Subject: Delivery robot for hotels

We equip and run hotels' in-house delivery services. Night staff spend hours carrying towels, parcels and snacks to rooms, so we need a self-driving indoor robot with two closed bays that takes the lift, finds the room and hands over the goods. We expect to place 4,000 a year.

Each bay carries 10 kg and takes a box of 260 x 340 x 200 mm. One should hold at least 35 litres, the other at least 25. A guest may stand 200 mm in front while a bay opens, and must reach only their own goods. Bays stay locked if power fails, and a moving door may push a hand with 60 N at most. Guests enter a code on the robot while standing. Half a litre spilt in a bay must not reach the electrics.

The robot passes 550 mm gaps, turns on the spot inside a 700 mm circle, and is at most 1,100 mm high and 55 kg empty. It travels at 1.2 m/s over carpet and stone, crosses 10 mm sills, and takes 12 degree service ramps fully loaded, up and down. It works ten hours on a charge.

It shares corridors with people, suitcases and open stairs. It must notice them, stop on contact, and never drive down a stair. Anyone at its doors must be able to stop it by hand or foot. Once stopped, it stays put, even on a ramp, but one member of staff must be able to push it clear without tools.

It charges at our existing docks. Their two sprung contacts press on its centreline, 82 and 111 mm above the floor, and it may arrive 15 mm off to either side. The dock supplies 5 A, and an empty robot should be full within six hours.

Our technicians swap batteries and boards on site with ordinary hand tools.

The designer's answer:

## What the brief turns into

I take 48 kg empty, so 68 kg with both bays full. On 12 degrees the slope pulls 68 × 9.81 × sin 12° = 139 N. Rolling at 2% adds about 13 N, making 152 N. Ten hours at 48 W average needs 480 Wh. The hard parts are a narrow, tall body that must keep its grip on a ramp, and doors that open in front of a guest's knees.

## Four choices that set the layout

| Question | Chosen | Loses, and why |
|---|---|---|
| Drive axle | In the middle, casters at four corners; turns in about 595 mm | Axle 145 mm toward one end: the far corner sweeps an 845 mm circle |
| Wheel mounting | Sprung drive wheels | Rigid: at a ramp's foot they hang 165 × tan 6° = 17 mm in the air |
| Bay doors | Two vertical sliding doors | Side-hinged: a leaf over a 304 mm bay sweeps past the guest's 200 mm |
| Lidar | In a slot about 200 mm above the floor | On the roof: it looks over suitcases |

The body is 420 x 490 mm and 975 high. With the bumper's switch edges it is about 427 x 500. The lidar end leads and also faces the dock; the doors face the guest. The touch screen lies on the sloping top, about 945 mm high, so it takes no height from the bays.

The slot gives the lidar about 240 degrees. The tower therefore stands on four posts, all on the door side of the slot, and its dock end overhangs.

## Two bays, one open at a time

The upper bay is 340 mm high and holds about 40 litres; the lower is 257 mm and holds about 30. Both are 304 wide and 400 deep at the mouth, less draft.

The upper door slides 275 mm down outside the lower one. The lower door, set 14 mm deeper, slides 275 mm up behind the upper one. An open door covers the other bay, so a guest reaches only one. The clear openings are about 258 and 242 mm high. The upper bay needs an 80 mm lip, level with its open door, so its goods are lifted over it. As the doors pass, 1.7 mm remains between the upper door's screw heads and the lower door.

Each door hangs on a 3 mm aluminium bow with two ball carriages. A worm gearmotor drives it by a toothed belt: 24 teeth × 5 mm at 60 rpm gives 120 mm/s, or 2.3 s to open. A 50 N push needs 50 × 0.0191 = 0.95 N m of the motor's 1 N m. Current limits hold it there going up, where the door's weight takes from the push, and lower going down, where it adds. The worm locks the door without power.

## Grip against steadiness

The wheels are 165 mm hub motors. At 200 rpm they reach 1.7 m/s, enough for 1.2. The ramp needs 152 / 2 × 0.0825 = 6.3 N m a wheel, against 8 rated.

Each wheel's carrier slides on two 12 mm rods in long ball bushings. Four springs of 2.05 N/mm, pressed from 61 to 36 mm, give 205 N; the wheel assemblies add about 82. At a friction of 0.6, these 287 N grip with 172 N. More preload would grip better but take weight off the casters that steady a tall body.

Travel is 20 mm down, for the 17 at a ramp's foot, and 15 up. A crest asks for 17 up, so the rubber buffers take the rest or a caster lifts briefly.

The switch edge hangs 21.5 mm above the floor. As drawn it clears the foot of a 12 degree ramp by about 1 mm, which wear and tolerances can use up, so it must sit higher on the larger base asked for below.

## Stopping, holding and edges

Spring-applied brakes of 6 N m in each hub hold 12 N m; the loaded ramp asks for 139 × 0.0825 = 11.5. A sunk button lifts them only while a finger holds it, so staff can push the robot. The red stop button sits in a cup on the door side, 146 mm up, for palm or shoe. The drives ramp down, then lose power after about a second.

Normal stops are limited to 1.5 m/s² lidar first and 1 doors first, to keep the casters down. From 1.2 m/s that takes 0.48 m, and would take 0.72 doors first. Once the casters trail, the floor sensors look only 79 mm ahead of the leading pair's contact. For a stair met square on, that is enough below 0.49 and 0.40 m/s, less an allowance for reaction time. At full speed a depth camera under the top must find the stair, and it looks only lidar first. So the drives are held to 0.2 m/s when the doors lead, or when the camera fails. An ultrasonic pair watches the door side.

## Frame, skin and how they are made

A 3 mm steel floor plate and a 4 mm aluminium deck stand 127 mm apart on eight posts, with wheels, casters and battery between them. Two sheet walls, three decks and two back braces form the tower. With 10 kg in the lower bay, 45 N lies 86 mm behind the rear cross bar: 3.9 N m on the low deck, 316 x 2 mm at its cable notch, is 18 MPa, or 55 with a notch factor of 3.

| Pieces | Material | Process at 4,000 a year |
|---|---|---|
| Panels, top cap, sill, covers | ABS | Injection moulding; 3 mm outer skin, thin ribs, draft |
| Doors, skirts, bumpers | PC-ABS, for knocks | Injection moulding |
| Light lenses | Opal PC | Injection moulding |
| Bay liners and lips | PP | Injection moulding, then welded |
| Floor plate, cross bars | S235 | Laser cutting |
| Deck, tower walls, top deck, braces, bows | Aluminium 5052 | Laser cutting, bending where needed |
| Low and middle decks, battery box | Galvanised steel | Laser cutting and bending |
| Wheel guards, axle caps, caster bridges, skirt brackets | Steel | Stamping, 8,000 of each a year |
| Posts | Free-cutting steel | Turning, tapped ends |
| Wheel carriers | Aluminium 6061 | Milling, for the bushing bores |
| Charging bars | Brass, nickel plated | Stamping |

Bought in: hub motors, casters, linear guides, gearmotors, belts, battery, computer, screen, sensors and switches.

## Power and cables

A 25.2 V, 25 Ah pack holds 630 Wh and hangs low, under the deck. Its 35 cells, 21.3 mm thick and 71 high, stand four by nine on 85 x 192 mm, so a case of 100 x 200 x 84 mm holds them; the place left free takes the socket. The charging bars are 47 mm long, which covers 15 mm of error each way. Diodes keep them dead off the dock.

Motor leads loop with slack for the suspension. Two trunks climb the tower walls. No cable moves with a door. Each skirt joins the base by one plug.

## Building and servicing it

The base goes together from the floor plate up: bumpers, casters, posts, wheels, springs, deck, boards. The tower frame is bolted on, then doors and liners go in. Side and dock panels hang on keyhole buttons, and the cap closes the top.

Lidar, battery and skirts go on last, as they come off first. With the door skirt and a small gate off, the battery draws out by its strap. Two more screws free the cover over the boards.

## Check against the brief

- **10 kg a bay, 35 and 25 litres, box:** volumes and box met, with about 40 and 30 litres and room through both openings. The 10 kg is worked out for the low deck only and is to be tested.
- **Guest at 200 mm, own goods only, locked without power:** the first two are met, as the doors slide inside the body's outline and an open one covers the other bay. The worms lock without power; what pull they, the belts and the clamps withstand is to be tested.
- **Door push, 60 N:** 50 N by current limit; to be tested.
- **Code entry while standing:** met, screen at 945 mm.
- **Taking the lift, finding the room:** not shown. The computer has Wi-Fi and 4G, but the link to your lifts' controls has to be settled with their makers, and the navigation tried in a hotel.
- **Half-litre spill:** to be tested. The lower lip holds about 1.8 litres on the level, but far less on a ramp; the sill's rim and drains must handle the rest.
- **550 mm gap, 700 mm circle, 1,100 mm high:** met at 427, 595 and 975 mm.
- **55 kg:** 48 kg estimated; to be weighed.
- **1.2 m/s:** met lidar first, by motor speed; carpet to be tested.
- **10 mm sills:** to be tested; I estimate up to 169 N of the 172 N grip. On slippery floors it needs a run, so the new springs must also give grip for a standing start there.
- **12 degree ramps, loaded:** missed as a general promise. It works on paper lidar first with centred loads, and only if it takes the ramp's foot rolling, where the dropped wheels grip little. With full loads 100 mm off centre I expect 8 degrees. Beyond that it can stall going up, or run away and topple going down, as it also can loaded and doors first. So the base must grow and set the casters farther apart, for which the 700 mm circle leaves some 50 mm at each corner, or 35 each way. The wheels' travel must grow with it, as they then hang (165 + 35) × tan 6° = 21 mm at a ramp's foot and are pushed up as far at a crest; which springs then hold every load, both ways, has to be worked out.
- **Ten hours:** 630 Wh, less 25 kept for lifting the brakes, gives 605 / 48 = 12.6 h, and still ten once the pack has lost 19%; to be tested with an aged pack. One of 20 Ah would fall short after losing 5%, even with nothing kept back.
- **People, suitcases, contact stop:** noticing them is to be tested. Stopping on contact is missed in part: the switch edges feel only what touches them close to the floor, round both ends. Edges must also guard the tower and the base's sides; their way past the sliding doors has to be worked out.
- **Stairs:** missed at a slant when the doors lead or the camera fails, otherwise to be tested. Doors first, speed must stay below 0.4 m/s near them, and lower still just after a reversal, when the casters' 18 mm trail points ahead and leaves 79 − 2 × 18 = 43 mm. So the drives are held to 0.2 m/s whenever the doors lead or the camera fails: 0.2² / 2 = 0.020 m, of 0.043. At a slant this fails: the sensors sit 57 mm farther in than the casters, so at 45 degrees the nearer caster has 79 − 57 = 22 mm, and after a reversal it is over the edge first. The larger base needs floor sensors farther out, ahead of each caster.
- **Stop by hand or foot:** met by the button 146 mm up, 5 mm proud of the skirt, though a standing person must use a foot or bend down.
- **Holding on a ramp:** missed once the brakes wear, as 12 against 11.5 N m is too thin. So the hubs need stronger ones, sized with their maker, which draw more current. They also bite harder if power fails at speed, where today's give the empty robot 12 / 0.0825 / 48 = 3 m/s²; whether it stays upright is to be tested.
- **Pushing clear:** to be tested; staff must stoop to hold a button about 175 mm above the floor while they push, and a flat pack cannot lift the brakes. So with 1 Ah left the drives ramp down, and once the robot stands the power board shuts all else down; the rest lifts the brakes for 1 / 0.6 = 1.7 h.
- **Dock and six hours:** the bars are long enough, but at 15 mm off the contacts press on the flush ends of the bars' studs, to be tested. 25 Ah / 5 A = 5 h plus the final taper, with computer, screen, lidar and camera off meanwhile, to be tested. The computer's 12 W alone would make it 25 / 4.52 = 5.5 h plus the taper, so the power board wakes it only afterwards. You give no voltage for the docks: the pack's seven cells in series need 7 × 4.2 = 29.4 V plus the diodes' drop, so I have to ask you for it.
- **Service with hand tools:** met for the battery, though two of the door skirt's screws are reached from below with a short hex key, some 28 mm above the floor. Boards are to be tested: those in the base lie under the tower, with as little as 45 mm above their screws for a short hex key.
- **4,000 a year:** the processes suit it.

One more weakness remains: a push of some 25 to 36 N at the top rocks the empty robot. The casters' wider stance raises that only to some 32 to 43 N, so the springs have to be worked out for this too.

The model that follows still has today's stance, springs, wheel travel, brakes, floor sensors and switch edges. I won't release it before these are settled.

design.py (build123d, millimetres) builds the pieces and their assembly, and ends with product, the parts list, where each made piece names the folder of its shop programs. Part 1 of 4:

FILE: design.py
"""Two-bay hotel delivery robot. The doors face -Y; lidar and charging bars face the dock at +Y."""
import math
from functools import cache

from build123d import *


# ---- Skin
WIDTH, LENGTH, CORNER = 420, 490, 75
SKIN, SEAM, DOOR_GAP = 3, 0.6, 2
DRAFT, LONG_DRAFT = 1, 0.6
LEAN = math.tan(math.radians(LONG_DRAFT))
END, SIDE = LENGTH / 2, WIDTH / 2
SKIRT_Z, SKIRT_ROUND, SKIRT_LIP, SKIRT_HEM = (28, 202), 6, 12, 7
SLOT_Z, SLOT_RAMP = 175, (8, 45)
SILL_Z, SILL_ROUND = (220, 250), 8
CAP_SEAM_Z, CAP_SEAM_Y, CREST, LINTEL_Z, DOOR_ROUND = (864, 925), 150, (131, 944), 887, 18
CAP_FOOT_Z = CAP_SEAM_Z[0] - 5
ROOF_Z, ROOF_SLOPE, ROOF_BREAK, ROOF_RADIUS, BEVEL = 921, 10, -10, 850, (28, 7)
SHOULDER_X, SHOULDER_DROP, SHOULDER_BLEND = (148, 168), 3.5, 40  # the roof steps down on both sides of the screen
GLASS, PICTURE, SCREEN_Y = (256, 184, 2), (217, 136), -109
UPPER_DOOR_Z, UPPER_DOOR_EDGE = (530, LINTEL_Z - DOOR_GAP), -207
LOWER_DOOR_Z, LOWER_DOOR_EDGE, LOWER_DOOR_INSET = (SILL_Z[1] + DOOR_GAP, 534), -196, 14
PANEL_EDGE, SLIT_END = 205, 312
LIGHT_X, LIGHT_Z, LIGHT_TIP, LIGHT_HEEL, LIGHT_END = (80, 198), (146, 166), 16, 10, 199
STOP_Z, STOP_CUP, STOP_CUP_DRAFT, STOP_HOLE = 146, (56, 13), 5, 22.3  # IEC 60947-5-1 panel hole
STOP_HEAD = (30, 18)  # the mushroom stands out by its stroke, no further than the switch edge; latched in, it has 12 all round for fingers
SONAR_X, SONAR_Z, SONAR_D = 13, 184, 10
VENT_X, VENT_Z = (128, 168), (38, 45)
BUMPER_Z, BUMPER_PROUD, BUMPER_BACK, EDGE_RUNOUT = (21.5, 27.5), 5, 5.5, (-150, -85)  # the switch edge touches first, clears a 12 degree ramp and runs out along the sides
BUMPER_FLANGE, BUMPER_WALL, BUMPER_EAR_Z = (SKIRT_HEM + 1, 12.5), 2.8, 27
BUMPER_SIDE_HOLE = 5.2  # the end pegs locate the rail; its side pegs and side screws have room for the moulding's shrinkage
SEAM_SCREW_Y, SEAM_SCREW_Z, SEAM_HOLE = 12, (55, 160), 5  # on both sides of each seam between the skirts
NOTCH_X, NOTCH_Z = (45, 68), 140
VEE = ((91, 147), (27, 58))
BAR, BAR_Z, BAR_STUD_X = (47, 12, 1.5), (111, 82), 15
TRIM_X, TRIM_Z, TRIM_T, TRIM_SINK = (105, 128), (350, 918, 941), 2, 0.8
LIDAR_Y, LIDAR_Z, LIDAR_D, LIDAR_HEAD, LIDAR_H = 165, 174, 58, 47, (9, 40)
BOSS, PILOT, DOOR_BOSS, DOOR_PILOT, SMALL_PILOT, RIB = 8, 3.4, 5.2, 1.75, 2.3, 1.7
COVER_INSET, COVER_T, COVER_STEP, SHELF_Z = SKIRT_LIP + SEAM, 2.5, 40, 173
COVER_TOP, NECK_WELL = SILL_Z[0] - 0.4, (6, 180)  # the well cores out a tall boss
THROAT_X, THROAT_Y, UPSTAND = 174, (-175, 28), (2.4, 8)  # cable way from base to tower, rimmed against spills
DRAIN_AT, DOOR_LIP = (58, -234), (280, 2.2, 6)
LCD = (228, 143, 6)

# ---- Chassis
FLOOR_Z, DECK_Z = (30, 33), (160, 164)
WHEEL_D, WHEEL_W, TRACK = 165, 46, 340
AXLE_Z, AXLE_D, AXLE_FLATS, AXLE_OUT = WHEEL_D / 2, 16, 14, 60
AXLE_NIP = 0.1  # the axle stands this far out of its slot, so that the cap squeezes it
SLOT_DEPTH = AXLE_FLATS - AXLE_NIP
ROD_X, ROD_Y, ROD_D, BUSH_D, BUSH_L = 127, 36, 12, 21, 57  # LM12LUU
ROD_HOLE, BUSH_SHOULDER = 14, 2
BOUNCE, DROOP, BUFFER_T, SEAT_T = 15, 20, 6, 3  # the wheels drop 17 at the foot of a 12 degree ramp
CARRIER_Z = (FLOOR_Z[1] + BUFFER_T + DROOP, AXLE_Z + AXLE_FLATS / 2 - AXLE_NIP)
CARRIER = (30, 104, CARRIER_Z[1] - CARRIER_Z[0])
BUSH_Z = (CARRIER_Z[0] + BUSH_SHOULDER, CARRIER_Z[0] + BUSH_SHOULDER + BUSH_L)
AXLE_SLOT, AXLE_CAP, CAP_HOLES, CAP_THREAD = AXLE_D + 0.1, (30, 44, 3), (15, 28), (14, 18)
SPRING_D, SPRING_WIRE, SPRING_COILS, SPRING_FREE = 24, 1.9, 6, 61
SPRING_Z = (BUSH_Z[1] + SEAT_T, DECK_Z[0] - SEAT_T)
SPRING_L = SPRING_Z[1] - SPRING_Z[0]
SPIGOT = (SPRING_L - BOUNCE - BUFFER_T) / 2
CASTER_X, CASTER_Y, CASTER_H, CASTER_D, CASTER_TRAIL, CASTER_HOLES, CASTER_WELL = 128, 165, 120, 100, 18, 46, 135
BRIDGE_T, BRIDGE_W, BRIDGE_WEB, BRIDGE_HOLES = 4, 64, 55, (60, 36)
POST_D, POST_L = 14, DECK_Z[0] - FLOOR_Z[1]
END_THREAD = (12, 16)  # thread and drill depth in posts and rods
BATTERY, BATTERY_SOCKET, BOX_T, BOX_HOLES = (100, 200, 84), (32, 66), 1.5, (128, 170)
FOAM, FOAM_GAP, BATTERY_GAP = (60, 20, 6), 4, 2  # the foam is squeezed by a third
GATE_W, GATE_Y, GATE_Z, GATE_HOLE = 80, -BATTERY[1] / 2 - FOAM_GAP, (54, 104), (25, 62)
BRACKET_Y, BRACKET_T, BRACKET_HOLE_X, BRACKET_HOLE_Z, BRACKET_FOOT = 224, 2, 52, (55, 115), (45, 212)
BRACKET_BAR_Z = (50, 64)
DROP_AT, DROP_SCREW_Y, DROP_NOSE, DROP_H, EDGE_SOCKET, EDGE_SOCKET_D, EDGE_TAIL = (71, -226), -215, 8, 12, (0, -214, 34), 12, 2.5
POWER_BOARD, POWER_AT, BOARD_REST = (160, 84), (0, -137), (0, -161)
WHEEL_BOARD, WHEEL_BOARD_AT = (84, 90), (135, -105)
DOOR_BOARD, DOOR_BOARD_AT = (110, 70), (0, -30)
PCB_T, PCB_MARGIN, STANDOFF_L, STANDOFF_D = 1.6, 5, 10, 4.2
COMPUTER, COMPUTER_Y, COMPUTER_HOLES = (100, 84, 36), -20, (80, 94)
FAN_AT, FAN_HOLES, LIDAR_HOLES = (98, 5), 40, 32
SWITCH_AT, SWITCH_HOLE = (-140, 92), (19.2, 12.9)  # the power rocker, in the floor of the lidar slot
RELEASE_AT, RELEASE_D, RELEASE_L = (172, 140), 16, 26  # the brake release, on the other side: the brakes fall in as soon as it is let go
GUARD_T, GUARD_STANDOFF, GUARD_FOOT, GUARD_FOOT_Y, GUARD_WAIST = 2, (7.1, 6), (192, 104), (84, 114), (22, 130)
SEAM_X = SIDE - SKIN - SEAM_SCREW_Y * LEAN  # the skirts' inner face at their seam screws
GUARD_X = SEAM_X - GUARD_STANDOFF[1]

# ---- Tower
PLATE_T, LIGHT_T = 2, 1.5
CROSS_BAR = (346, 25, 8)
WALL_X, WALL_Y, WALL_Z = (184, 186), (-180, 186), (226, 910)
SHELF_LEVELS = (244, 520, 876)  # undersides of the three tower decks
TAB_DROP, TAB_HOLE, NOSE_Y, BACK_Y, BACK_TAB_X = 18, 11, -200, 216, (42, 120)
LOW_TABS, HIGH_TABS = ((-175, -60), (-20, 175)), ((-92, 5), (45, 175))
LOW_SCREW_Y, HIGH_SCREW_Y = (-160, -80, 20, 155), (-75, -15, 155)
PAD, PAD_X = (20, 380, 4), (-95, 0, 95)
BAY_W, BAY_DEPTH, BAY_MOUTH, BAY_H, BAY_ROUND, LINER_T, FASCIA_X = 304, 400, -208, (257, 340), 15, 2.5, 164
LIP_H, LIP_FLANGE, LIP_LAND = (15, 80), 14, 2  # the upper lip ends level with its open door
LINER_BOSS_X, LINER_BOSS_UP, HANGER_X, HANGER_UP, KEYHOLE = 58, 36, 100, 22, 9
BUTTON_NECK, BUTTON_HEAD, BUTTON_H, KEYHOLE_SLOT, HANGER_WINGS = (6, 2.4), 12, 5, (6.5, 8), 19  # one narrow slot locates each panel
BRACE_Y, BRACE_Z, BRACE_H, BRACE_WINDOW, BRACE_SCREW_Y, BRACE_PITCH = 200, (396, 713), 200, (200, 110), 174, 88
SIDE_HANGERS, SIDE_LOCKS, DOCK_LOCK_Z = ((150, 600), (150, 275), (-70, 600), (-165, 275), (-160, 750)), ((70, 901), (160, 901)), 905
DOOR_TRAVEL, BOW_H, BOW_T, BOW_HOLES = 275, 90, 3, (110, 64)
LOWER_BOW_Z = 363
UPPER_BOW_Z = LOWER_BOW_Z + DOOR_TRAVEL
UPPER_BOW_Y, LOWER_BOW_Y, UPPER_BOW_R, LOWER_BOW_R, BOW_END = -237.5, -220, 57, 12, -119
FRAME_TOP, FRAME_RAIL, FRAME_WINDOW, FRAME_END = 234, 34, 200, -174  # the upper bow goes on up its door as a frame
RAIL_Y, RAIL_L, RAIL_PITCH, RAIL_STACK, CARRIAGE_HOLES = -164, 350, 25, 13, 20  # MGN12H
INNER_RAIL_Y = RAIL_Y + 10  # clears the nuts of the outer rail
RAIL_Z = (LOWER_BOW_Z + UPPER_BOW_Z) / 2
RAIL_HOLE_Z = [RAIL_Z + (k - 6.5) * RAIL_PITCH for k in range(14)]
BUFFER_D, STOP_PIN = 12, (8, 16)
BUFFER_Z = (LOWER_BOW_Z - (BOW_H + BUFFER_D) / 2, UPPER_BOW_Z + (BOW_H + BUFFER_D) / 2)
BELT_Y, BELT_L, BELT_W, BELT_T, BELT_PITCH, TEETH = -115, 1350, 9, 1.8, 5, 24  # HTD 5M
PULLEY_D, PULLEY_W, PULLEY_GAP, MOTOR_SHAFT_L = 37, 11, 2, 20
PULLEY_HUB, SET_SCREW_AT = (22, 5.5), PULLEY_W + 2.5  # the set screw sits beside the belt, and points up when its door is shut
MOTOR_Z, MOTOR_HOLES, MOTOR_PILOT, HAT_FEET = 905, (40, 28), 14, (80, 24)
BELT_NOTCH = (54, 872)
IDLER_Z = MOTOR_Z - (BELT_L - TEETH * BELT_PITCH) / 2
IDLER_FLANGE, IDLER_JOURNAL, IDLER_AXLE_L = 15, 7.99, PULLEY_GAP + PULLEY_W - 0.2  # short, so that the screw clamps the race
HAT_X = WALL_X[0] - 2 * PULLEY_GAP - PULLEY_W
CLAMP_Y, CLAMP_UP, CLAMP_HOLES = BELT_Y - (PULLEY_D + BELT_T) / 2, 39, 16
SENSOR_Y, SENSOR_Z, SENSOR_HOLES = -117, (324, 677), 11
FLAG_Y, FLAG_W, FLAG_HOLES = -129, 20, 30
CAP_POSTS, SPACER_L, SOCKET_D, STUD_COLLAR = ((60, 30), (110, 160)), 65, 12, 2.5
LEDGE_STUD, LEDGE_Z = (90, -221), 900
CAP_SCREW_AT, LUG_W, LUG_Z = (110, 951), 20, (936, 957)  # reached from outside, on the dock side
CAMERA_Z, CAMERA_Y, CAMERA_TILT, CAMERA_HOLES, CAMERA_FOOT_Y = 942, 227.5, 40, 44, 160  # it sees the floor from 0.5 m on
SPEAKER_AT, SPEAKER_HOLES = (120, 110), 82

# ---- Cable ways
MOTOR_GROMMET, FRONT_GROMMET, SKIRT_GROMMET, FLOOR_GROMMET, GROMMET_HOLE = (82, -52), (62, -202), (128, -172), (-86, -80), 18
WALL_GROMMET, WALL_GROMMET_HOLE = (-160, 850), 10
DECK_TIES = ((-102, 130), (-102, 10), (-102, -125), (-92, -174))
RELEASE_TIES = [(x, 128) for x in (-65, 20, 105)]
BOX_X, MOTOR_TIE, BATTERY_TIE, MOUNT_H = BATTERY[0] / 2 + 0.5 + BOX_T, (-52, 112), (64, -152), 4.5
SKIRT_TIE, SKIRT_PLUG_X = (98, -CASTER_Y, CASTER_H + BRIDGE_T), 58
TRUNK_TIES = ((-40, 300), (0, 428), (25, 560), (25, 695), (25, 830))
SENSOR_TIES = ((-98, 370), (-98, 480), (-98, 610), (-98, 730), (-160, 822))
TOP_TIES = ((120, -135), (-120, -135))

CLEAR = {3: 3.4, 4: 4.5, 5: 5.5, 6: 6.6}
CLINCH = {3: (4.2, 6.3, 1.5), 4: (5.4, 7.9, 2)}  # self-clinching nuts: shank, body, height
NUT_HOLE = {d: nut[0] for d, nut in CLINCH.items()}
PITCH = {3: 0.5, 4: 0.7, 5: 0.8, 6: 1}
X, Y, Z = Vector(1, 0, 0), Vector(0, 1, 0), Vector(0, 0, 1)
BOTH = (-1, 1)
CUT, KEEP = Mode.SUBTRACT, Mode.INTERSECT
ON = (Align.CENTER, Align.CENTER, Align.MIN)
ALL = (-1100, 1100)


def grid(dx, dy, at=(0, 0)):
    return [(at[0] + i * dx / 2, at[1] + j * dy / 2) for j in (BOTH if dy else (0,)) for i in (BOTH if dx else (0,))]


def mirrored(at):
    return [(s * at[0], *at[1:]) for s in BOTH]


def both_ends(spots):
    return [(s * x, s * y) for x, y, *_ in spots for s in BOTH]


def span(size, middle=0):
    return middle - size / 2, middle + size / 2


def on_x(x, spots):
    return [(x, y, z) for y, z in spots]


def on_y(y, spots):
    return [(x, y, z) for x, z in spots]


def on_z(z, spots):
    return [(x, y, z) for x, y in spots]


def board_holes(size, at=(0, 0)):
    return grid(size[0] - 2 * PCB_MARGIN, size[1] - 2 * PCB_MARGIN, at)


def roof_z(y):
    return ROOF_Z + (y + END) * math.tan(math.radians(ROOF_SLOPE))


# ---- Hole patterns that two pieces share
POSTS = grid(356, 200) + grid(140, 224)
TOWER_POSTS = mirrored((132, 0)) + mirrored((162, -162))
RODS = grid(2 * ROD_X, 2 * ROD_Y)
CASTERS = grid(2 * CASTER_X, 2 * CASTER_Y)
CASTER_POSTS = grid(2 * CASTER_X + CASTER_HOLES, 2 * CASTER_Y + CASTER_HOLES)
CASTER_SCREWS = [p for at in CASTERS for p in grid(CASTER_HOLES, CASTER_HOLES, at)]
BAR_BOLTS = mirrored((TOWER_POSTS[3][0], TOWER_POSTS[0][1]))
BRIDGE_SCREWS = [p for s in BOTH for p in grid(*BRIDGE_HOLES, (0, s * CASTER_Y))]
END_EARS, SIDE_EARS = mirrored((87, -228)), mirrored((190, -120))
END_PEGS, SIDE_PEGS = mirrored((18, -230)) + mirrored((55, -230)), mirrored((194.5, -133)) + mirrored((194, -92))
BUMPER_EARS, BUMPER_PEGS = END_EARS + SIDE_EARS, END_PEGS + SIDE_PEGS
DROPS, DROP_SCREWS = mirrored(DROP_AT), mirrored((DROP_AT[0], DROP_SCREW_Y))
GROMMETS = mirrored(MOTOR_GROMMET) + mirrored(FRONT_GROMMET) + [SKIRT_GROMMET, FLOOR_GROMMET]
FOOT_SCREWS = grid(2 * BRACKET_FOOT[0], 2 * BRACKET_FOOT[1])
SKIRT_BOSSES = [(s * BRACKET_HOLE_X, z) for s in BOTH for z in BRACKET_HOLE_Z]
GUARD_SCREWS = both_ends([(GUARD_FOOT[0], s * GUARD_FOOT[1]) for s in BOTH])
SEAM_SCREWS = [(s * SEAM_SCREW_Y, z) for s in BOTH for z in SEAM_SCREW_Z]
BAR_STUDS = [(s * BAR_STUD_X, z) for z in BAR_Z for s in BOTH]
DECK_STANDOFFS = board_holes(POWER_BOARD, POWER_AT) + [p for at in mirrored(WHEEL_BOARD_AT) for p in board_holes(WHEEL_BOARD, at)]
TOP_STANDOFFS = board_holes(DOOR_BOARD, DOOR_BOARD_AT)
COMPUTER_SCREWS = grid(*COMPUTER_HOLES, (0, COMPUTER_Y))
FAN_SCREWS, LIDAR_SCREWS = grid(FAN_HOLES, FAN_HOLES, FAN_AT), grid(LIDAR_HOLES, LIDAR_HOLES, (0, LIDAR_Y))
SPEAKER_SCREWS = [p for at in mirrored(SPEAKER_AT) for p in grid(0, SPEAKER_HOLES, at)]
NECK_SCREWS, SHELF_SCREWS = mirrored((118, -215)), mirrored((110, 195))
CAMERA_FEET = grid(CAMERA_HOLES, 0, (0, CAMERA_FOOT_Y))
SILL_BOSSES = mirrored((50, -190)) + mirrored((160, 70)) + mirrored((135, 190))
DOCK_HANGERS = [(s * HANGER_X, z + HANGER_UP) for z in SHELF_LEVELS[:2] for s in BOTH]
DOCK_LOCKS = mirrored((HANGER_X, DOCK_LOCK_Z))
SPACERS = [p for post in CAP_POSTS for p in mirrored(post)]
TOP_Z = SHELF_LEVELS[2] + PLATE_T
SOCKETS = on_z(TOP_Z + SPACER_L + STUD_COLLAR, SPACERS) + on_z(LEDGE_Z + STUD_COLLAR, mirrored(LEDGE_STUD))
CAP_BACK_Y = END - (CAP_SCREW_AT[1] - CAP_FOOT_Z) * LEAN
CAP_LUG_Y = END - (LUG_Z[1] - CAP_FOOT_Z) * LEAN - SKIN - PLATE_T
SCREEN = Plane((0, SCREEN_Y, roof_z(SCREEN_Y)), x_dir=X, z_dir=Z.rotate(Axis.X, ROOF_SLOPE))
CAMERA = Plane((0, CAMERA_Y, CAMERA_Z), x_dir=X, z_dir=Y.rotate(Axis.X, -CAMERA_TILT))


def bow_holes(z):
    return [(i * BOW_HOLES[0], z + j * BOW_HOLES[1] / 2) for i in (-1, 0, 1) for j in BOTH]


def frame_holes(z):
    top = FRAME_TOP - FRAME_RAIL / 2
    return mirrored((BOW_HOLES[0], z + (BOW_HOLES[1] / 2 + top) / 2)) + [(i * BOW_HOLES[0], z + top) for i in (-1, 0, 1)]


# ======== Features, used inside a BuildPart


def box(x, y, z, mode=Mode.ADD):
    with Locations(tuple(sum(v) / 2 for v in (x, y, z))):
        Box(*(abs(v[1] - v[0]) for v in (x, y, z)), mode=mode)


def rounds(spots, way, d, length, draft=0, mode=Mode.ADD):
    """Cylinders that start at the spots; a positive draft narrows them along the way."""
    with Locations(*(Plane(p, z_dir=way).location for p in spots)):
        if draft:
            Cone(d / 2, d / 2 - length * math.tan(math.radians(draft)), length, align=ON, mode=mode)
        else:
            Cylinder(d / 2, length, align=ON, mode=mode)


def holes(spots, way, d, length, draft=0):
    rounds(spots, way, d, length, draft, CUT)


def bosses(tips, way, length, d=BOSS, pilot=PILOT):
    """Screw bosses from their tips to the wall, cored a little into it."""
    rounds(tips, way, d, length + 0.5, -LONG_DRAFT)
    holes(tips, way, pilot, length + 1, LONG_DRAFT)


def work_plane(axis, at):
    """Sketches across X are drawn in (y, z), across Y in (x, z), across Z in (x, y)."""
    return {"x": Plane.YZ.offset(at), "y": Plane.XZ.offset(-at), "z": Plane.XY.offset(at)}[axis]


def outline(plane, corners):
    """A polygon; a third number rounds that corner."""
    with BuildSketch(plane) as sketch:
        Polygon(*(c[:2] for c in corners), align=None)
        for corner in corners:
            if len(corner) > 2 and corner[2]:
                fillet(sketch.vertices().sort_by_distance((*corner[:2], 0))[0], corner[2])
    return sketch.sketch


def pad(axis, reach, corners, mode=Mode.ADD, draft=0):
    """A polygon extruded from reach[0] to reach[1]; a draft narrows it on the way."""
    way = {"x": X, "y": Y, "z": Z}[axis] * math.copysign(1, reach[1] - reach[0])
    face = outline(work_plane(axis, reach[0]), corners).face()
    extrude(face if face.normal_at().dot(way) > 0 else -face, abs(reach[1] - reach[0]), taper=draft, mode=mode)


def oblong(u, v, r=0):
    return [(u[0], v[0], r), (u[1], v[0], r), (u[1], v[1], r), (u[0], v[1], r)]


def symmetric(half):
    return half + [(-c[0], *c[1:]) for c in reversed(half)]


def turned(corners, mode=Mode.ADD):
    """A section in (radius, z), revolved about Z."""
    revolve(outline(Plane.XZ, corners), Axis.Z, mode=mode)


def bent(axis, reach, path, t, r=None):
    """Sheet of thickness t along a middle line, with the inner radius r at each bend."""
    r, points = r or t, [Vector(*p) for p in path]
    ways = [(b - a).normalized() for a, b in zip(points, points[1:])]
    faces = {1: [], -1: []}
    for p, a, b in zip(points, ways[:1] + ways, ways + ways[-1:]):
        mitre, turn = Z.cross(a + b) / (1 + a.dot(b)) * (t / 2), a.cross(b).Z
        for s in BOTH:
            faces[s].append(((p + mitre * s).X, (p + mitre * s).Y, 0 if abs(turn) < 1e-6 else r if turn * s > 0 else r + t))
    pad(axis, reach, faces[-1] + faces[1][::-1])


def slots(axis, reach, spots, length, width, angle=90):
    with BuildSketch(work_plane(axis, sum(reach) / 2)) as sketch:
        with Locations(*spots):
            SlotOverall(length, width, rotation=angle)
    extrude(sketch.sketch, abs(reach[1] - reach[0]) / 2, both=True, mode=CUT)


def keyholes(axis, reach, spots, datum=True):
    with BuildSketch(work_plane(axis, sum(reach) / 2)) as sketch:
        for k, (u, v) in enumerate(spots):
            with Locations((u, v + KEYHOLE / 2)):
                SlotCenterToCenter(KEYHOLE, KEYHOLE_SLOT[0 if datum and k == 0 else 1], rotation=90)
            with Locations((u, v + KEYHOLE)):
                Circle(BUTTON_HEAD / 2 + 1)
    extrude(sketch.sketch, abs(reach[1] - reach[0]) / 2, both=True, mode=CUT)


def tie_bridges(axis, reach, spots, across=False):
    pitch, angle = ((0, 10), 0) if across else ((10, 0), 90)
    slots(axis, reach, [p for at in spots for p in grid(*pitch, at)], 8, 4.5, angle)


def plan(inset, lean=0):
    """The robot's outline from above; the base's sides lean toward both ends as draft for its skirts."""
    x, y, r = SIDE - inset, END - inset, CORNER - inset
    return symmetric([(x - lean * y, -y, r), *([(x, 0)] if lean else []), (x - lean * y, y, r)])


def band(outer, inner, z, lean=0):
    """The wall between two insets of the outline."""
    pad("z", z, plan(outer, lean))
    pad("z", z, plan(inner, lean), CUT)


# ======== Skin


@cache
def below_seam(lift):
    """All that lies under the seam between the panels and the top cap."""
    low, high = (z + lift for z in CAP_SEAM_Z)
    with BuildPart() as room:
        pad("x", span(2 * WIDTH), [(-LENGTH, 0), (LENGTH, 0), (LENGTH, high), (CAP_SEAM_Y, high), (-PANEL_EDGE, low),
                                   (-PANEL_EDGE - 0.4, LINTEL_Z, DOOR_ROUND + DOOR_GAP), (-LENGTH, LINTEL_Z)])
        pad("y", (PANEL_EDGE + 15, LENGTH), symmetric([(CREST[0] + lift + 1, high - 20), (CREST[0] + lift, CREST[1] + lift, 18)]))
    return room.part


@cache
def crown(inset):
    """The top as a solid: a sloping plane that rolls over toward the dock side, bevelled all round, with a shoulder at each side."""
    normal, way = Vector(0, 1).rotate(Axis.Z, ROOF_SLOPE), Vector(1, 0).rotate(Axis.Z, ROOF_SLOPE)
    knee = Vector(ROOF_BREAK, roof_z(ROOF_BREAK)) - normal * inset
    start, foot = knee - way * 260, CAP_FOOT_Z
    with BuildPart() as body:
        pad("z", (foot, 1000), plan(inset), draft=LONG_DRAFT)
        with BuildSketch(Plane.YZ):
            with BuildLine():
                slope = Line(start, knee)
                arc = JernArc(knee, way, ROOF_RADIUS - inset, -19)
                Polyline(arc @ 1, ((arc @ 1).X, foot - 5), (start.X, foot - 5), start)
            make_face()
        extrude(amount=WIDTH, both=True, mode=KEEP)
        roof = [f for f in body.faces() if f.normal_at().Z > 0.9]
        rim = [e for f in roof for e in f.edges() if abs(e.center().X) > 100 or abs(e.center().Y) > 200]
        first = max(roof, key=lambda f: f.geom_type == GeomType.PLANE)
        chamfer([e for e in rim if e in first.edges()][:1], BEVEL[0] - inset / 2, BEVEL[1], reference=first)
        ridge, (x0, x1) = Plane.YZ * Wire([slope.edge(), arc.edge()]), SHOULDER_X
        for s in BOTH:
            step = [(s * (2 * x0 - x1), SHOULDER_DROP), (s * x1, -SHOULDER_DROP, SHOULDER_BLEND), (s * WIDTH, -SHOULDER_DROP), (s * WIDTH, SHOULDER_DROP)]
            sweep(outline(Plane(ridge @ 0, x_dir=X, z_dir=-(ridge % 0)), step), ridge, mode=CUT)
    return body.part


def cap_moulding():
    with BuildPart() as posts:
        bosses(SOCKETS, Z, 35, SOCKET_D + 2.6, SOCKET_D + 0.3)
        add(crown(SKIN - 0.5), mode=KEEP)
    with BuildPart() as cap:
        add(crown(0))
        add(crown(SKIN), mode=CUT)
        add(below_seam(0), mode=CUT)
        with BuildSketch(SCREEN.offset(-1)):
            RectangleRounded(GLASS[0] + 10, GLASS[1] + 10, 10)
        extrude(amount=-(GLASS[2] + 1.5), taper=30)
        add(posts.part)
        with BuildSketch(SCREEN.offset(1)):
            RectangleRounded(GLASS[0] + 2, GLASS[1] + 2, 6)
        with BuildSketch(SCREEN.offset(-GLASS[2])):
            RectangleRounded(GLASS[0] + 0.6, GLASS[1] + 0.6, 5.3)
        loft(ruled=True, mode=CUT)
        pad("z", (900, 1000), oblong(span(LCD[0] + 3), span(LCD[1] + 0.6, SCREEN_Y + 0.8), 2), CUT)
    return cap.part


def make_top_cap():
    """Two screws from outside free it. Under it, two turns of the set screw in a pulley's hub let that door go by hand."""
    with BuildPart() as cap:
        add(cap_moulding())
        holes(on_y(END, mirrored(CAP_SCREW_AT)), -Y, CLEAR[3], 2 * SKIN)
    return cap.part


def side_panel(s):
    inner = SIDE - SKIN
    with BuildPart() as panel:
        band(0, SKIN, (SILL_Z[1] + SEAM, 960))
        box((s * 150, s * WIDTH), span(2 * PANEL_EDGE), ALL, KEEP)
        add(below_seam(-SEAM), mode=KEEP)
        pad("x", (s * 200, s * 190), oblong((-PANEL_EDGE + 0.2, -PANEL_EDGE + 2.4), (SILL_Z[1] + SEAM + 0.2, SLIT_END)), draft=DRAFT)  # closes the foot of the slit
        for y in (-45, 45, 125):  # ribs
            pad("x", (s * (inner + 0.5), s * (inner - 7)), oblong(span(RIB, y), (265, 880)), draft=DRAFT)
        for y, z in SIDE_HANGERS:  # wings that keep a boss out of its keyhole
            pad("x", (s * (inner + 0.5), s * WALL_X[1]), oblong(span(HANGER_WINGS, y), span(RIB, z)), draft=LONG_DRAFT)
        bosses(on_x(s * WALL_X[1], SIDE_HANGERS + SIDE_LOCKS), X * s, inner - WALL_X[1])
    return panel.part


def make_left_panel():
    return side_panel(-1)


def make_right_panel():
    return side_panel(1)


def trim_outline(grow):
    (inner, outer), (tip, under, top) = TRIM_X, TRIM_Z
    leg = [(inner - grow, under - grow, 12), (inner - grow, tip - grow), (inner + 4 + grow, tip - grow), (outer + grow, top + grow, 18)]
    return symmetric(leg)


def make_dock_panel():
    inner = END - SKIN
    with BuildPart() as panel:
        band(0, SKIN, (SILL_Z[1] + SEAM, 960))
        box(ALL, (PANEL_EDGE + SEAM, LENGTH), ALL, KEEP)
        add(below_seam(-SEAM), mode=KEEP)
        pad("y", (END - TRIM_SINK, END + 1), trim_outline(0.3), CUT)
        pad("y", (inner - 1, END), oblong(span(64), (TRIM_Z[1] + 1, TRIM_Z[2] - 3), 3), CUT)  # camera window
        for x in (-75, 0, 75):  # ribs
            pad("y", (inner + 0.5, inner - 7), oblong(span(RIB, x), (265, 880)), draft=DRAFT)
        for x, z in DOCK_HANGERS:  # wings that keep a boss out of its keyhole
            pad("y", (inner + 0.5, BACK_Y + PLATE_T), oblong(span(HANGER_WINGS, x), span(RIB, z)), draft=LONG_DRAFT)
        bosses(on_y(BACK_Y + PLATE_T, DOCK_HANGERS + DOCK_LOCKS), Y, inner - BACK_Y - PLATE_T)
    return panel.part


def make_camera_trim():
    """The depth camera's window: smoked acrylic of an infrared-passing grade, 90% at 850 to 940 nm."""
    with BuildPart() as trim:
        pad("y", (END - TRIM_SINK, END - TRIM_SINK + TRIM_T), trim_outline(0))
    return trim.part


def door(inset, edge, z, bow_y, screw_spots, rib_z):
    inner, (lip_w, lip_t, lip_h) = -END + inset + SKIN, DOOR_LIP
    with BuildPart() as leaf:
        band(inset, inset + SKIN, z)
        pad("x", ALL, [(edge, z[0]), (edge, z[1], 0 if inset else DOOR_ROUND), (-END - 1, z[1]), (-END - 1, z[0])], KEEP)
        for level in rib_z:  # ribs
            pad("y", (inner - 0.5, inner + 4), oblong(span(270), span(RIB, level)), draft=DRAFT)
        for level in (z[0] + 0.2, z[1] - 0.2 - lip_t):  # lips that blunt the closing edges
            pad("y", (inner - 0.5, inner + lip_h), oblong(span(lip_w), (level, level + lip_t)), draft=DRAFT)
        bosses(on_y(bow_y, screw_spots), -Y, bow_y - inner, DOOR_BOSS, DOOR_PILOT)
    return leaf.part


def make_upper_door():
    return door(0, UPPER_DOOR_EDGE, UPPER_DOOR_Z, UPPER_BOW_Y, bow_holes(UPPER_BOW_Z) + frame_holes(UPPER_BOW_Z), (565, 730, 795))


def make_lower_door():
    return door(LOWER_DOOR_INSET, LOWER_DOOR_EDGE, LOWER_DOOR_Z, LOWER_BOW_Y, bow_holes(LOWER_BOW_Z), (290, 440, 490))


@cache
def hull(inset, s):
    """One end of the base as a solid: s is -1 on the door side and 1 on the dock side, where the top drops into the lidar slot."""
    low, high, far = SKIRT_Z[0] + inset, SKIRT_Z[1] - inset, END + 5
    top = [(s * far, high - far * LEAN)]
    if s > 0:
        (y0, y1), slot = (y - inset / 3 for y in SLOT_RAMP), SLOT_Z - inset
        top = [(far, slot - (far - y1) * LEAN), (y1, slot, 16 + inset), (y0, high - y0 * LEAN, 16 - inset)]
    x, y, back = SIDE - inset, END - inset, 20
    with BuildPart() as body:
        pad("z", (0, 250), symmetric([(x + back * LEAN, -s * back), (x - y * LEAN, s * y, CORNER - inset)]))
        pad("x", ALL, [(-s * back, low - back * LEAN), (s * far, low + far * LEAN), *top, (-s * back, high + back * LEAN)], KEEP)
        rims = [e for e in body.edges() if s * e.center().Y > 1 - back and abs(e.tangent_at().Z) < 0.9 and (abs(e.center().X) > 100 or abs(e.center().Y) > 200)]
        fillet(rims, SKIRT_ROUND - inset)
    return body.part


def light_window(s, grow):
    """A light's outline from the front; s gives the side."""
    (x0, x1), (z0, z1) = LIGHT_X, LIGHT_Z
    return [(s * (x0 - 2 * grow), z0 - grow, 2), (s * (x1 + grow), z0 - grow, LIGHT_HEEL + grow), (s * (x1 + grow), z1 + grow, 2), (s * (x0 + LIGHT_TIP - grow / 2), z1 + grow, 6)]


def skirt_shell(s):
    add(hull(0, s))
    add(hull(SKIN, s), mode=CUT)
    box(ALL, (s * SEAM / 2, s * LENGTH), ALL, KEEP)
    pad("z", (100, 250), plan(SKIRT_LIP, LEAN), CUT)
    pad("z", (0, 100), plan(SKIRT_HEM, LEAN), CUT)
    for side in BOTH:
        pad("y", (s * (END + 1), s * (LIGHT_END - 8)), light_window(side, 0.7), CUT, LONG_DRAFT)
    bosses(on_y(s * BRACKET_Y, SKIRT_BOSSES), Y * s, END - SKIN - BRACKET_Y)


def door_skirt_moulding():
    cup, depth = STOP_CUP
    with BuildPart() as skirt:
        skirt_shell(-1)
        rounds([(0, -END + 1, STOP_Z)], Y, cup + 2 * SKIN, depth + SKIN - 1, STOP_CUP_DRAFT)
        holes([(0, -END, STOP_Z)], Y, cup, depth, STOP_CUP_DRAFT)
        holes([(0, -END, STOP_Z)], Y, STOP_HOLE, depth + SKIN)
        pad("y", (-END - 1, 20 - END), oblong(VENT_X, VENT_Z, 3), CUT, DRAFT)
        holes(on_y(-END, mirrored((SONAR_X, SONAR_Z))), Y, SONAR_D + 0.4, SKIN)
    return skirt.part


def dock_skirt_moulding():
    (x0, z0), (x1, z1) = VEE
    with BuildPart() as skirt:
        skirt_shell(1)
        pad("y", (END + 1, END - 20), symmetric([(NOTCH_X[0], NOTCH_Z, 8), (NOTCH_X[1], SLOT_Z + 2)]), CUT, DRAFT)
        for s in BOTH:
            pad("y", (END - 0.8, END + 1), [(s * (x0 - 3), z0), (s * (x0 + 3), z0), (s * (x1 + 2), z1), (s * (x1 - 2), z1)], CUT)
        holes(on_y(END, BAR_STUDS), -Y, CLEAR[3], SKIN)
    return skirt.part


def seam_holes(s, side):
    return [(side * (SEAM_X + SKIN), s * SEAM_SCREW_Y, z) for z in SEAM_SCREW_Z]


def drilled_skirt(moulding, s):
    with BuildPart() as skirt:
        add(moulding)
        for side in BOTH:
            holes([Vector(at) + X * side for at in seam_holes(s, side)], -X * side, SEAM_HOLE, 2 * SKIN)
    return skirt.part


def make_door_skirt():
    return drilled_skirt(door_skirt_moulding(), -1)


def make_dock_skirt():
    return drilled_skirt(dock_skirt_moulding(), 1)


def light_layer(s, outer, inner, grow, draft=0):
    """The part of the base's wall between two insets that lies behind a light."""
    with BuildPart() as layer:
        band(outer, inner, (LIGHT_Z[0] - 10, LIGHT_Z[1] + 10), LEAN)
        pad("y", (-LIGHT_END, -END - 1), light_window(s, grow), KEEP, draft)
    return layer.part


def lens(s):
    with BuildPart() as glass:
        add(light_layer(s, SKIN, SKIN + 1.2, 1.8))  # flange
        add(light_layer(s, 0, SKIN + 0.6, 0.1, LONG_DRAFT))
    return glass.part


def make_left_lens():
    return lens(-1)


def make_right_lens():
    return lens(1)


def throat(grow):
    return oblong(span(2 * (THROAT_X + grow)), (THROAT_Y[0] - grow, THROAT_Y[1] + grow), 12 + grow)


def make_sill():
    rim = SILL_Z[0] + SKIN + UPSTAND[1]
    with BuildPart() as sill:
        pad("z", SILL_Z[::-1], plan(0), draft=DRAFT)
        fillet(sill.edges().group_by(Axis.Z)[0], SILL_ROUND)
        pad("z", (SILL_Z[1], SILL_Z[0] + SKIN), plan(SKIN), CUT, DRAFT)
        fillet(sill.faces().filter_by(Plane.XY).sort_by(Axis.Z)[1].edges(), SILL_ROUND - SKIN)
        pad("z", (SILL_Z[0] + SKIN, rim), throat(UPSTAND[0]), draft=DRAFT)
        pad("z", (rim, SILL_Z[0]), throat(0), CUT, DRAFT)
        slots("z", (SILL_Z[0], rim), mirrored(DRAIN_AT), 24, 3, 0)  # spills leave here, outside the neck
        slots("z", SILL_Z, [(x + 6 * k, y) for x, y in mirrored(SPEAKER_AT) for k in range(-2, 3)], 44, 3)  # sound outlets
        bosses(on_z(SHELF_LEVELS[0], SILL_BOSSES), -Z, SHELF_LEVELS[0] - SILL_Z[0] - SKIN)
    return sill.part


THRESHOLD_PEGS = mirrored((110, -222))


def make_threshold():
    z = (SHELF_LEVELS[0] + PLATE_T, SILL_Z[1])
    with BuildPart() as ledge:
        pad("z", z, plan(SKIN + 0.4), draft=DRAFT)
        pad("z", z, symmetric([(WIDTH, -LENGTH), (WIDTH, -189), (160, -189, 3), (160, -200, 3)]), KEEP, DRAFT)
        rounds(on_z(z[0], THRESHOLD_PEGS), -Z, 4.1, PLATE_T)
    return ledge.part


@cache
def cover_body(inset, foot):
    """The base cover as a solid: the neck under the tower and the floor of the lidar slot."""
    step, shelf, top = COVER_STEP - inset, SHELF_Z - inset, COVER_TOP - inset
    with BuildPart() as body:
        pad("z", (foot, 230), plan(COVER_INSET + inset + (foot - NOTCH_Z) * LEAN, LEAN), draft=LONG_DRAFT)
        pad("x", ALL, [(-END, 0), (END, 0), (END, shelf), (step + 3, shelf, 4 + inset), (step, top, 6 - inset), (-END, top)], KEEP)
    return body.part


APRON = symmetric([(NOTCH_X[1] + 8, DECK_Z[1]), (NOTCH_X[0] + 8, NOTCH_Z - 6)])  # fills the dock skirt's notch
SONAR_GAP = symmetric([(38, DECK_Z[1]), (32, SONAR_Z + 10)])


def under_cover():
    with BuildPart() as under:
        box(ALL, ALL, (100, DECK_Z[1]))
        pad("y", (END - 25, LENGTH), APRON, CUT)
        pad("y", (-END + 25, -LENGTH), SONAR_GAP)
    return under.part


def cover_half(s):
    add(cover_body(0, 130))
    add(cover_body(COVER_T, 125), mode=CUT)
    add(under_cover(), mode=CUT)
    pad("z", (200, 230), throat(0), CUT)
    box(ALL, (s * SEAM / 2, s * LENGTH), ALL, KEEP)


def make_neck_cover():
    """With the door skirt off and two screws undone from below, it slides out and lays the boards and fuses open."""
    with BuildPart() as cover:
        cover_half(-1)
        rounds(on_z(DECK_Z[1], NECK_SCREWS), Z, BOSS + 1, COVER_TOP - DECK_Z[1] - 1, -LONG_DRAFT)
        holes(on_z(DECK_Z[1], NECK_SCREWS), Z, PILOT, 14, LONG_DRAFT)
        holes(on_z(NECK_WELL[1], NECK_SCREWS), Z, NECK_WELL[0], 45, -LONG_DRAFT)
    return cover.part


def make_slot_cover():
    with BuildPart() as cover:
        cover_half(1)
        rounds(on_z(DECK_Z[1], SHELF_SCREWS), Z, 7, SHELF_Z - DECK_Z[1] - 1, -DRAFT)
        holes(on_z(SHELF_Z, SHELF_SCREWS), -Z, CLEAR[3] + 0.4, SHELF_Z - DECK_Z[1], -DRAFT)
        holes([(0, LIDAR_Y, DECK_Z[1])], Z, LIDAR_D + 2, 20)
        box(*map(span, SWITCH_HOLE, SWITCH_AT), (DECK_Z[1], SHELF_Z), CUT)
        holes(on_z(SHELF_Z, [RELEASE_AT]), -Z, RELEASE_D + 0.2, COVER_T)  # IEC 60947-5-1 panel hole
    return cover.part


def bumper_face(mode=Mode.ADD):
    pad("z", BUMPER_Z[::-1], plan(BUMPER_BACK, LEAN), mode, DRAFT)


def make_bumper():
    """The rail that carries the switch edge. Its back slopes out to the whole width of the flange, whose pegs lead a bump into the floor plate."""
    under, top = BUMPER_EAR_Z, FLOOR_Z[0]
    back = ((BUMPER_BACK + BUMPER_WALL - 0.1, BUMPER_Z[0]), (BUMPER_BACK + BUMPER_WALL, BUMPER_Z[0] + 1), (BUMPER_FLANGE[1], under), (BUMPER_FLANGE[1], top))
    with BuildPart() as flange:
        band(*BUMPER_FLANGE, (under, top), LEAN)
        rounds(on_z(under, BUMPER_EARS), Z, 16, top - under)
        rounds(on_z(under, BUMPER_PEGS), Z, 12, top - under)
        rounds(on_z(top, BUMPER_PEGS), Z, 4.1, 2.8)
    with BuildPart() as bumper:
        bumper_face()
        loft([outline(work_plane("z", z), plan(inset, LEAN)) for inset, z in back], ruled=True, mode=CUT)
        add(flange.part)
        box(ALL, (-LENGTH, -SEAM / 2), ALL, KEEP)
        pad("z", (BUMPER_Z[0], BUMPER_Z[0] + EDGE_TAIL + 0.5), oblong(span(EDGE_SOCKET_D), (-END, -200)), CUT, 3)
        holes(on_z(under, END_EARS), Z, CLEAR[4], top - under)
        holes(on_z(under, SIDE_EARS), Z, BUMPER_SIDE_HOLE, top - under)
    return bumper.part


def bay_floor(k):
    return SHELF_LEVELS[k] + PLATE_T + PAD[2]


def bay_room(k, grow, mouth=BAY_MOUTH, mode=Mode.ADD):
    """The inside of bay k, grown all round. Its floor is level and its ceiling takes the draft of both."""
    floor, sections = bay_floor(k) + LINER_T, []
    for y in (mouth, BAY_MOUTH + BAY_DEPTH + grow):
        loss = 2 * LEAN * (y - BAY_MOUTH)
        sections.append(outline(work_plane("y", y), oblong(span(BAY_W + 2 * grow - loss), (floor - grow, floor + BAY_H[k] + grow - loss), BAY_ROUND + grow)))
    loft(sections, ruled=True, mode=mode)


LINER_PULL = Y.rotate(Axis.X, -LONG_DRAFT)


def liner_gate(k):
    return 0, BACK_Y + 3, bay_floor(k) + BAY_H[k] / 2


def liner(k, top):
    with BuildPart() as bay:
        bay_room(k, LINER_T, BAY_MOUTH + 1)
        pad("y", (BAY_MOUTH, BAY_MOUTH + LINER_T), oblong(span(2 * FASCIA_X), (bay_floor(k), top), 2))
        bay_room(k, 0, BAY_MOUTH - 1, CUT)
        tips = on_y(BACK_Y + 1, mirrored((LINER_BOSS_X, SHELF_LEVELS[k] + LINER_BOSS_UP)))
        bosses(tips, -LINER_PULL, BACK_Y + 0.7 - BAY_MOUTH - BAY_DEPTH - LINER_T)
        box(ALL, (BACK_Y, END), ALL, CUT)
        rounds([liner_gate(k)], -LINER_PULL, 3.6, 25, -LONG_DRAFT)  # the sprue's root stays on
    return bay.part


def make_lower_liner():
    return liner(0, bay_floor(1) - SEAM)


def make_upper_liner():
    return liner(1, UPPER_DOOR_Z[1])


def lip(k):
    """Welded across a liner's mouth: it keeps goods and spills in the bay, and clear of the doors."""
    floor = bay_floor(k) + LINER_T
    top = floor + LIP_H[k]
    with BuildPart() as plate:
        for inset, mode in ((0.05, Mode.ADD), (0.05 + RIB, CUT)):  # the tongue that locates it for the weld
            pad("y", (BAY_MOUTH, BAY_MOUTH + 2.5), oblong(span(BAY_W - 2 * inset), (floor + inset, top + 30), BAY_ROUND - inset), mode)
        box(ALL, ALL, (0, top - 1), KEEP)
        pad("y", (BAY_MOUTH, BAY_MOUTH - LINER_T), oblong(span(2 * FASCIA_X - 8), (floor - LIP_LAND, top), 2), draft=DRAFT)
        pad("y", (BAY_MOUTH, BAY_MOUTH + LIP_FLANGE), oblong(span(BAY_W - 2), (top - 2.2, top - 0.2)), draft=DRAFT)
    return plate.part


def make_lower_lip():
    return lip(0)


def make_upper_lip():
    return lip(1)


JAMB = [(-11, -7), (9, -7), (9, -5.4), (2.7, -5.4), (2.7, 5), (1.1, 5), (1.1, 0), (-1.1, 0), (-1.1, 5), (-2.7, 5), (-2.7, -1.6), (1.1, -1.6), (1.1, -5.4), (-11, -5.4)]
JAMB_L = 630


def make_jamb():
    with BuildPart() as jamb:
        pad("z", (0, JAMB_L), JAMB)
    return jamb.part


# ======== Chassis


def make_floor_plate():
    z, t = FLOOR_Z[0], FLOOR_Z[1] - FLOOR_Z[0]
    with BuildPart() as plate:
        pad("z", FLOOR_Z, plan(SKIRT_HEM + 1, LEAN))
        for s in BOTH:
            pad("z", FLOOR_Z, oblong((s * 143, s * WIDTH), span(164), 6), CUT)
        holes(on_z(z, CASTERS), Z, CASTER_WELL, t)
        holes(on_z(z, POSTS + BRIDGE_SCREWS), Z, CLEAR[6], t)
        holes(on_z(z, RODS), Z, CLEAR[5], t)
        holes(on_z(z, FOOT_SCREWS + GUARD_SCREWS + both_ends(END_PEGS)), Z, CLEAR[4], t)
        holes(on_z(z, both_ends(SIDE_PEGS)), Z, BUMPER_SIDE_HOLE, t)
        holes(on_z(z, both_ends(BUMPER_EARS)), Z, NUT_HOLE[4], t)
        holes(on_z(z, both_ends([EDGE_SOCKET])), Z, EDGE_SOCKET_D + 2, t)
        holes(on_z(z, both_ends(DROPS)), Z, DROP_NOSE + 0.5, t)
        holes(on_z(z, both_ends(DROP_SCREWS)), Z, 3, t)
        slots("z", FLOOR_Z, [(x, 0) for x in (60, 72, 84, 96)], 70, 5)  # air inlet
    return plate.part

def make_deck():
    z, t = DECK_Z[0], DECK_Z[1] - DECK_Z[0]
    with BuildPart() as deck:
        pad("z", DECK_Z, plan(COVER_INSET, LEAN))
        for s in BOTH:
            pad("z", DECK_Z, oblong((s * 143, s * WIDTH), span(120), 6), CUT)
        pad("z", DECK_Z, oblong(span(76), (-LENGTH, -188), 6), CUT)
        pad("z", DECK_Z, oblong(span(164), (227, LENGTH), 4), CUT)
        holes(on_z(z, POSTS + TOWER_POSTS), Z, CLEAR[6], t)
        holes(on_z(z, [SWITCH_AT, RELEASE_AT]), Z, 28, t)
        holes(on_z(z, RODS + CASTER_POSTS), Z, CLEAR[5], t)
        holes(on_z(z, grid(*BOX_HOLES)), Z, 4, t)
        holes(on_z(z, COMPUTER_SCREWS + FAN_SCREWS + SHELF_SCREWS), Z, 3, t)
        holes(on_z(z, NECK_SCREWS), Z, CLEAR[5], t)
        holes(on_z(z, LIDAR_SCREWS), Z, CLEAR[3], t)
        holes(on_z(z, DECK_STANDOFFS), Z, STANDOFF_D, t)
        holes(on_z(z, [FAN_AT]), Z, 44, t)
        holes(on_z(z, GROMMETS), Z, GROMMET_HOLE, t)
        tie_bridges("z", DECK_Z, DECK_TIES)
        tie_bridges("z", DECK_Z, RELEASE_TIES, across=True)
    return deck.part


def make_caster_bridge():
    low, high = BRIDGE_T / 2, CASTER_H - FLOOR_Z[1] + BRIDGE_T / 2
    with BuildPart() as bridge:
        bent("y", span(BRIDGE_W), symmetric([(-CASTER_X - 33, high), (-BRIDGE_WEB, high), (-BRIDGE_WEB, low)]), BRIDGE_T)
        holes(on_z(0, grid(*BRIDGE_HOLES)), Z, CLEAR[6], BRIDGE_T)
        for s in BOTH:
            holes(on_z(high - BRIDGE_T / 2, grid(CASTER_HOLES, CASTER_HOLES, (s * CASTER_X, 0))), Z, CLEAR[5], BRIDGE_T)
    return bridge.part


def tapped_ends(d, length, thread):
    with BuildPart() as bar:
        Cylinder(d / 2, length, align=ON)
        chamfer(bar.edges().filter_by(GeomType.CIRCLE), 0.5)
        for z, way in ((0, Z), (length, -Z)):
            holes([(0, 0, z)], way, thread, END_THREAD[0])
            holes([(0, 0, z)], way, thread - PITCH[thread], END_THREAD[1])
    return bar.part


TOWER_POST_L, CASTER_POST_L = SHELF_LEVELS[0] - CROSS_BAR[2] - DECK_Z[1], DECK_Z[0] - CASTER_H - BRIDGE_T


def make_chassis_post():
    return tapped_ends(POST_D, POST_L, 6)


def make_tower_post():
    return tapped_ends(POST_D, TOWER_POST_L, 6)


def make_caster_post():
    return tapped_ends(POST_D, CASTER_POST_L, 5)


def make_cross_bar():
    """Carries the tower's walls in to the posts."""
    with BuildPart() as bar:
        pad("z", (0, CROSS_BAR[2]), oblong(span(CROSS_BAR[0]), span(CROSS_BAR[1]), 5))
        holes([(x, 0, 0) for x, _ in TOWER_POSTS], Z, CLEAR[6], CROSS_BAR[2])
    return bar.part


def make_guide_rod():
    return tapped_ends(ROD_D, POST_L, 5)


def make_wheel_carrier():
    with BuildPart() as carrier:
        box(span(CARRIER[0]), span(CARRIER[1]), (-CARRIER[2], 0))
        holes(on_z(0, grid(0, 2 * ROD_Y)), -Z, BUSH_D, CARRIER[2] - BUSH_SHOULDER)
        holes(on_z(0, grid(0, 2 * ROD_Y)), -Z, ROD_HOLE, CARRIER[2])
        chamfer(carrier.edges().filter_by(GeomType.CIRCLE).group_by(Axis.Z)[-1], 0.5)
        box(ALL, span(AXLE_SLOT), (-SLOT_DEPTH, 0), CUT)
        holes(on_z(0, grid(*CAP_HOLES)), -Z, 5, CAP_THREAD[0])
        holes(on_z(0, grid(*CAP_HOLES)), -Z, 5 - PITCH[5], CAP_THREAD[1])
    return carrier.part


def make_axle_cap():
    with BuildPart() as cap:
        pad("z", (0, AXLE_CAP[2]), oblong(span(AXLE_CAP[0]), span(AXLE_CAP[1]), 4))
        holes(on_z(0, grid(*CAP_HOLES)), Z, CLEAR[5], AXLE_CAP[2])
    return cap.part


def ring(outer, bore, length, z=0):
    with BuildPart() as tube:
        turned(oblong((bore / 2, outer / 2), (z, z + length)))
    return tube.part


def make_spring():  # the room that the coils take up
    return ring(SPRING_D, SPRING_D - 2 * SPRING_WIRE, SPRING_L)


def make_spring_seat():
    top, bore, flange, spigot = SEAT_T + SPIGOT, ROD_D / 2 + 0.3, SPRING_D / 2 + 1, SPRING_D / 2 - SPRING_WIRE - 0.6
    with BuildPart() as seat:
        turned([(bore + 0.2, 0), (flange, 0), (flange, SEAT_T), (spigot, SEAT_T), (spigot - 0.3, top), (bore, top)])
    return seat.part


BATTERY_Z = DECK_Z[0] - BATTERY_GAP - BATTERY[2]


def make_battery_box():
    low, high = BATTERY_Z - BOX_T / 2, DECK_Z[0] - BOX_T / 2
    x, y = (BATTERY[0] + BOX_T) / 2 + 0.5, (BATTERY[1] + BOX_T) / 2 + 0.5
    with BuildPart() as tray:
        bent("y", span(2 * y - 3 * BOX_T), symmetric([(-74, high), (-x, high), (-x, low)]), BOX_T)
        bent("x", span(GATE_W), [(y, low + 20), (y, low), (GATE_Y + BOX_T / 2, low), (GATE_Y + BOX_T / 2, GATE_Z[0])], BOX_T)
        holes(on_y(GATE_Y, mirrored(GATE_HOLE)), Y, NUT_HOLE[4], BOX_T)
        holes(on_z(DECK_Z[0], grid(*BOX_HOLES)), -Z, CLEAR[4], BOX_T)
    return tray.part


def make_battery_gate():
    """With the door skirt and this gate off, the battery is unplugged and drawn out by its strap."""
    with BuildPart() as gate:
        pad("y", (GATE_Y, GATE_Y - PLATE_T), oblong(span(GATE_W), GATE_Z, 5))
        holes(on_y(GATE_Y, mirrored(GATE_HOLE)), -Y, CLEAR[4], PLATE_T)
    return gate.part


def make_battery_pad():
    with BuildPart() as foam:
        pad("z", (0, FOAM[2]), oblong(span(FOAM[0]), span(FOAM[1]), 4))
    return foam.part


def make_skirt_bracket():
    y, z = BRACKET_Y - BRACKET_T / 2, FLOOR_Z[1] + BRACKET_T / 2
    with BuildPart() as bracket:
        bent("x", span(2 * BRACKET_HOLE_X + 20), [(205, z), (y, z), (y, BRACKET_HOLE_Z[1] + 10)], BRACKET_T)
        pad("y", (y - 5, y + 5), oblong(span(80), (BRACKET_BAR_Z[1], 200), 6), CUT)
        pad("y", (0, END), oblong(span(44), (0, BRACKET_BAR_Z[0]), 4), CUT)
        holes(on_y(BRACKET_Y, SKIRT_BOSSES), -Y, CLEAR[4], BRACKET_T)
        holes(on_z(FLOOR_Z[1], mirrored(BRACKET_FOOT)), Z, NUT_HOLE[4], BRACKET_T)
    return bracket.part


def make_wheel_guard():
    """Bridges the wheel's opening in the floor plate, outside the tyre. Both skirts are screwed to it at their seam."""
    x, z, reach = GUARD_X + GUARD_T / 2, FLOOR_Z[1] + GUARD_T / 2, GUARD_FOOT_Y[1]
    top = SEAM_SCREW_Z[1] + 10
    with BuildPart() as guard:
        bent("y", span(2 * reach), [(GUARD_FOOT[0] - 6, z), (x, z), (x, top)], GUARD_T)
        pad("x", ALL, symmetric([(reach, 0), (reach, SEAM_SCREW_Z[0], 6), (*GUARD_WAIST, 20), (GUARD_WAIST[0], top, 6)]), KEEP)
        pad("x", ALL, oblong(span(2 * GUARD_FOOT_Y[0]), (0, FLOOR_Z[1] + 10), 3), CUT)
        holes(on_x(GUARD_X, SEAM_SCREWS), X, GUARD_STANDOFF[0], GUARD_T)
        holes(on_z(FLOOR_Z[1], GUARD_SCREWS[1::2]), Z, NUT_HOLE[4], GUARD_T)
    return guard.part


def make_charging_bar():
    with BuildPart() as bar:
        with BuildSketch():
            SlotOverall(*BAR[:2])
            with Locations(*mirrored((BAR_STUD_X, 0))):
                Circle(1.5, mode=CUT)
        extrude(amount=BAR[2])
    return bar.part


# ======== Tower frame and door gear

DECK_SCREWS = [[(y, z - TAB_HOLE) for y in (HIGH_SCREW_Y if k else LOW_SCREW_Y)] for k, z in enumerate(SHELF_LEVELS)]
OUTER_RAIL_SCREWS = [(RAIL_Y, z) for z in RAIL_HOLE_Z[0::4]]
INNER_RAIL_SCREWS = [(INNER_RAIL_Y, z) for z in RAIL_HOLE_Z[1::4]]
MOTOR_SCREWS, HAT_SCREWS = grid(*MOTOR_HOLES, (BELT_Y, MOTOR_Z)), grid(*HAT_FEET, (BELT_Y, MOTOR_Z))
SENSOR_SCREWS = [p for z in SENSOR_Z for p in grid(0, SENSOR_HOLES, (SENSOR_Y, z))]
BRACE_SCREWS = [(BRACE_SCREW_Y, z + k * BRACE_PITCH) for z in BRACE_Z for k in (-1, 0, 1)]
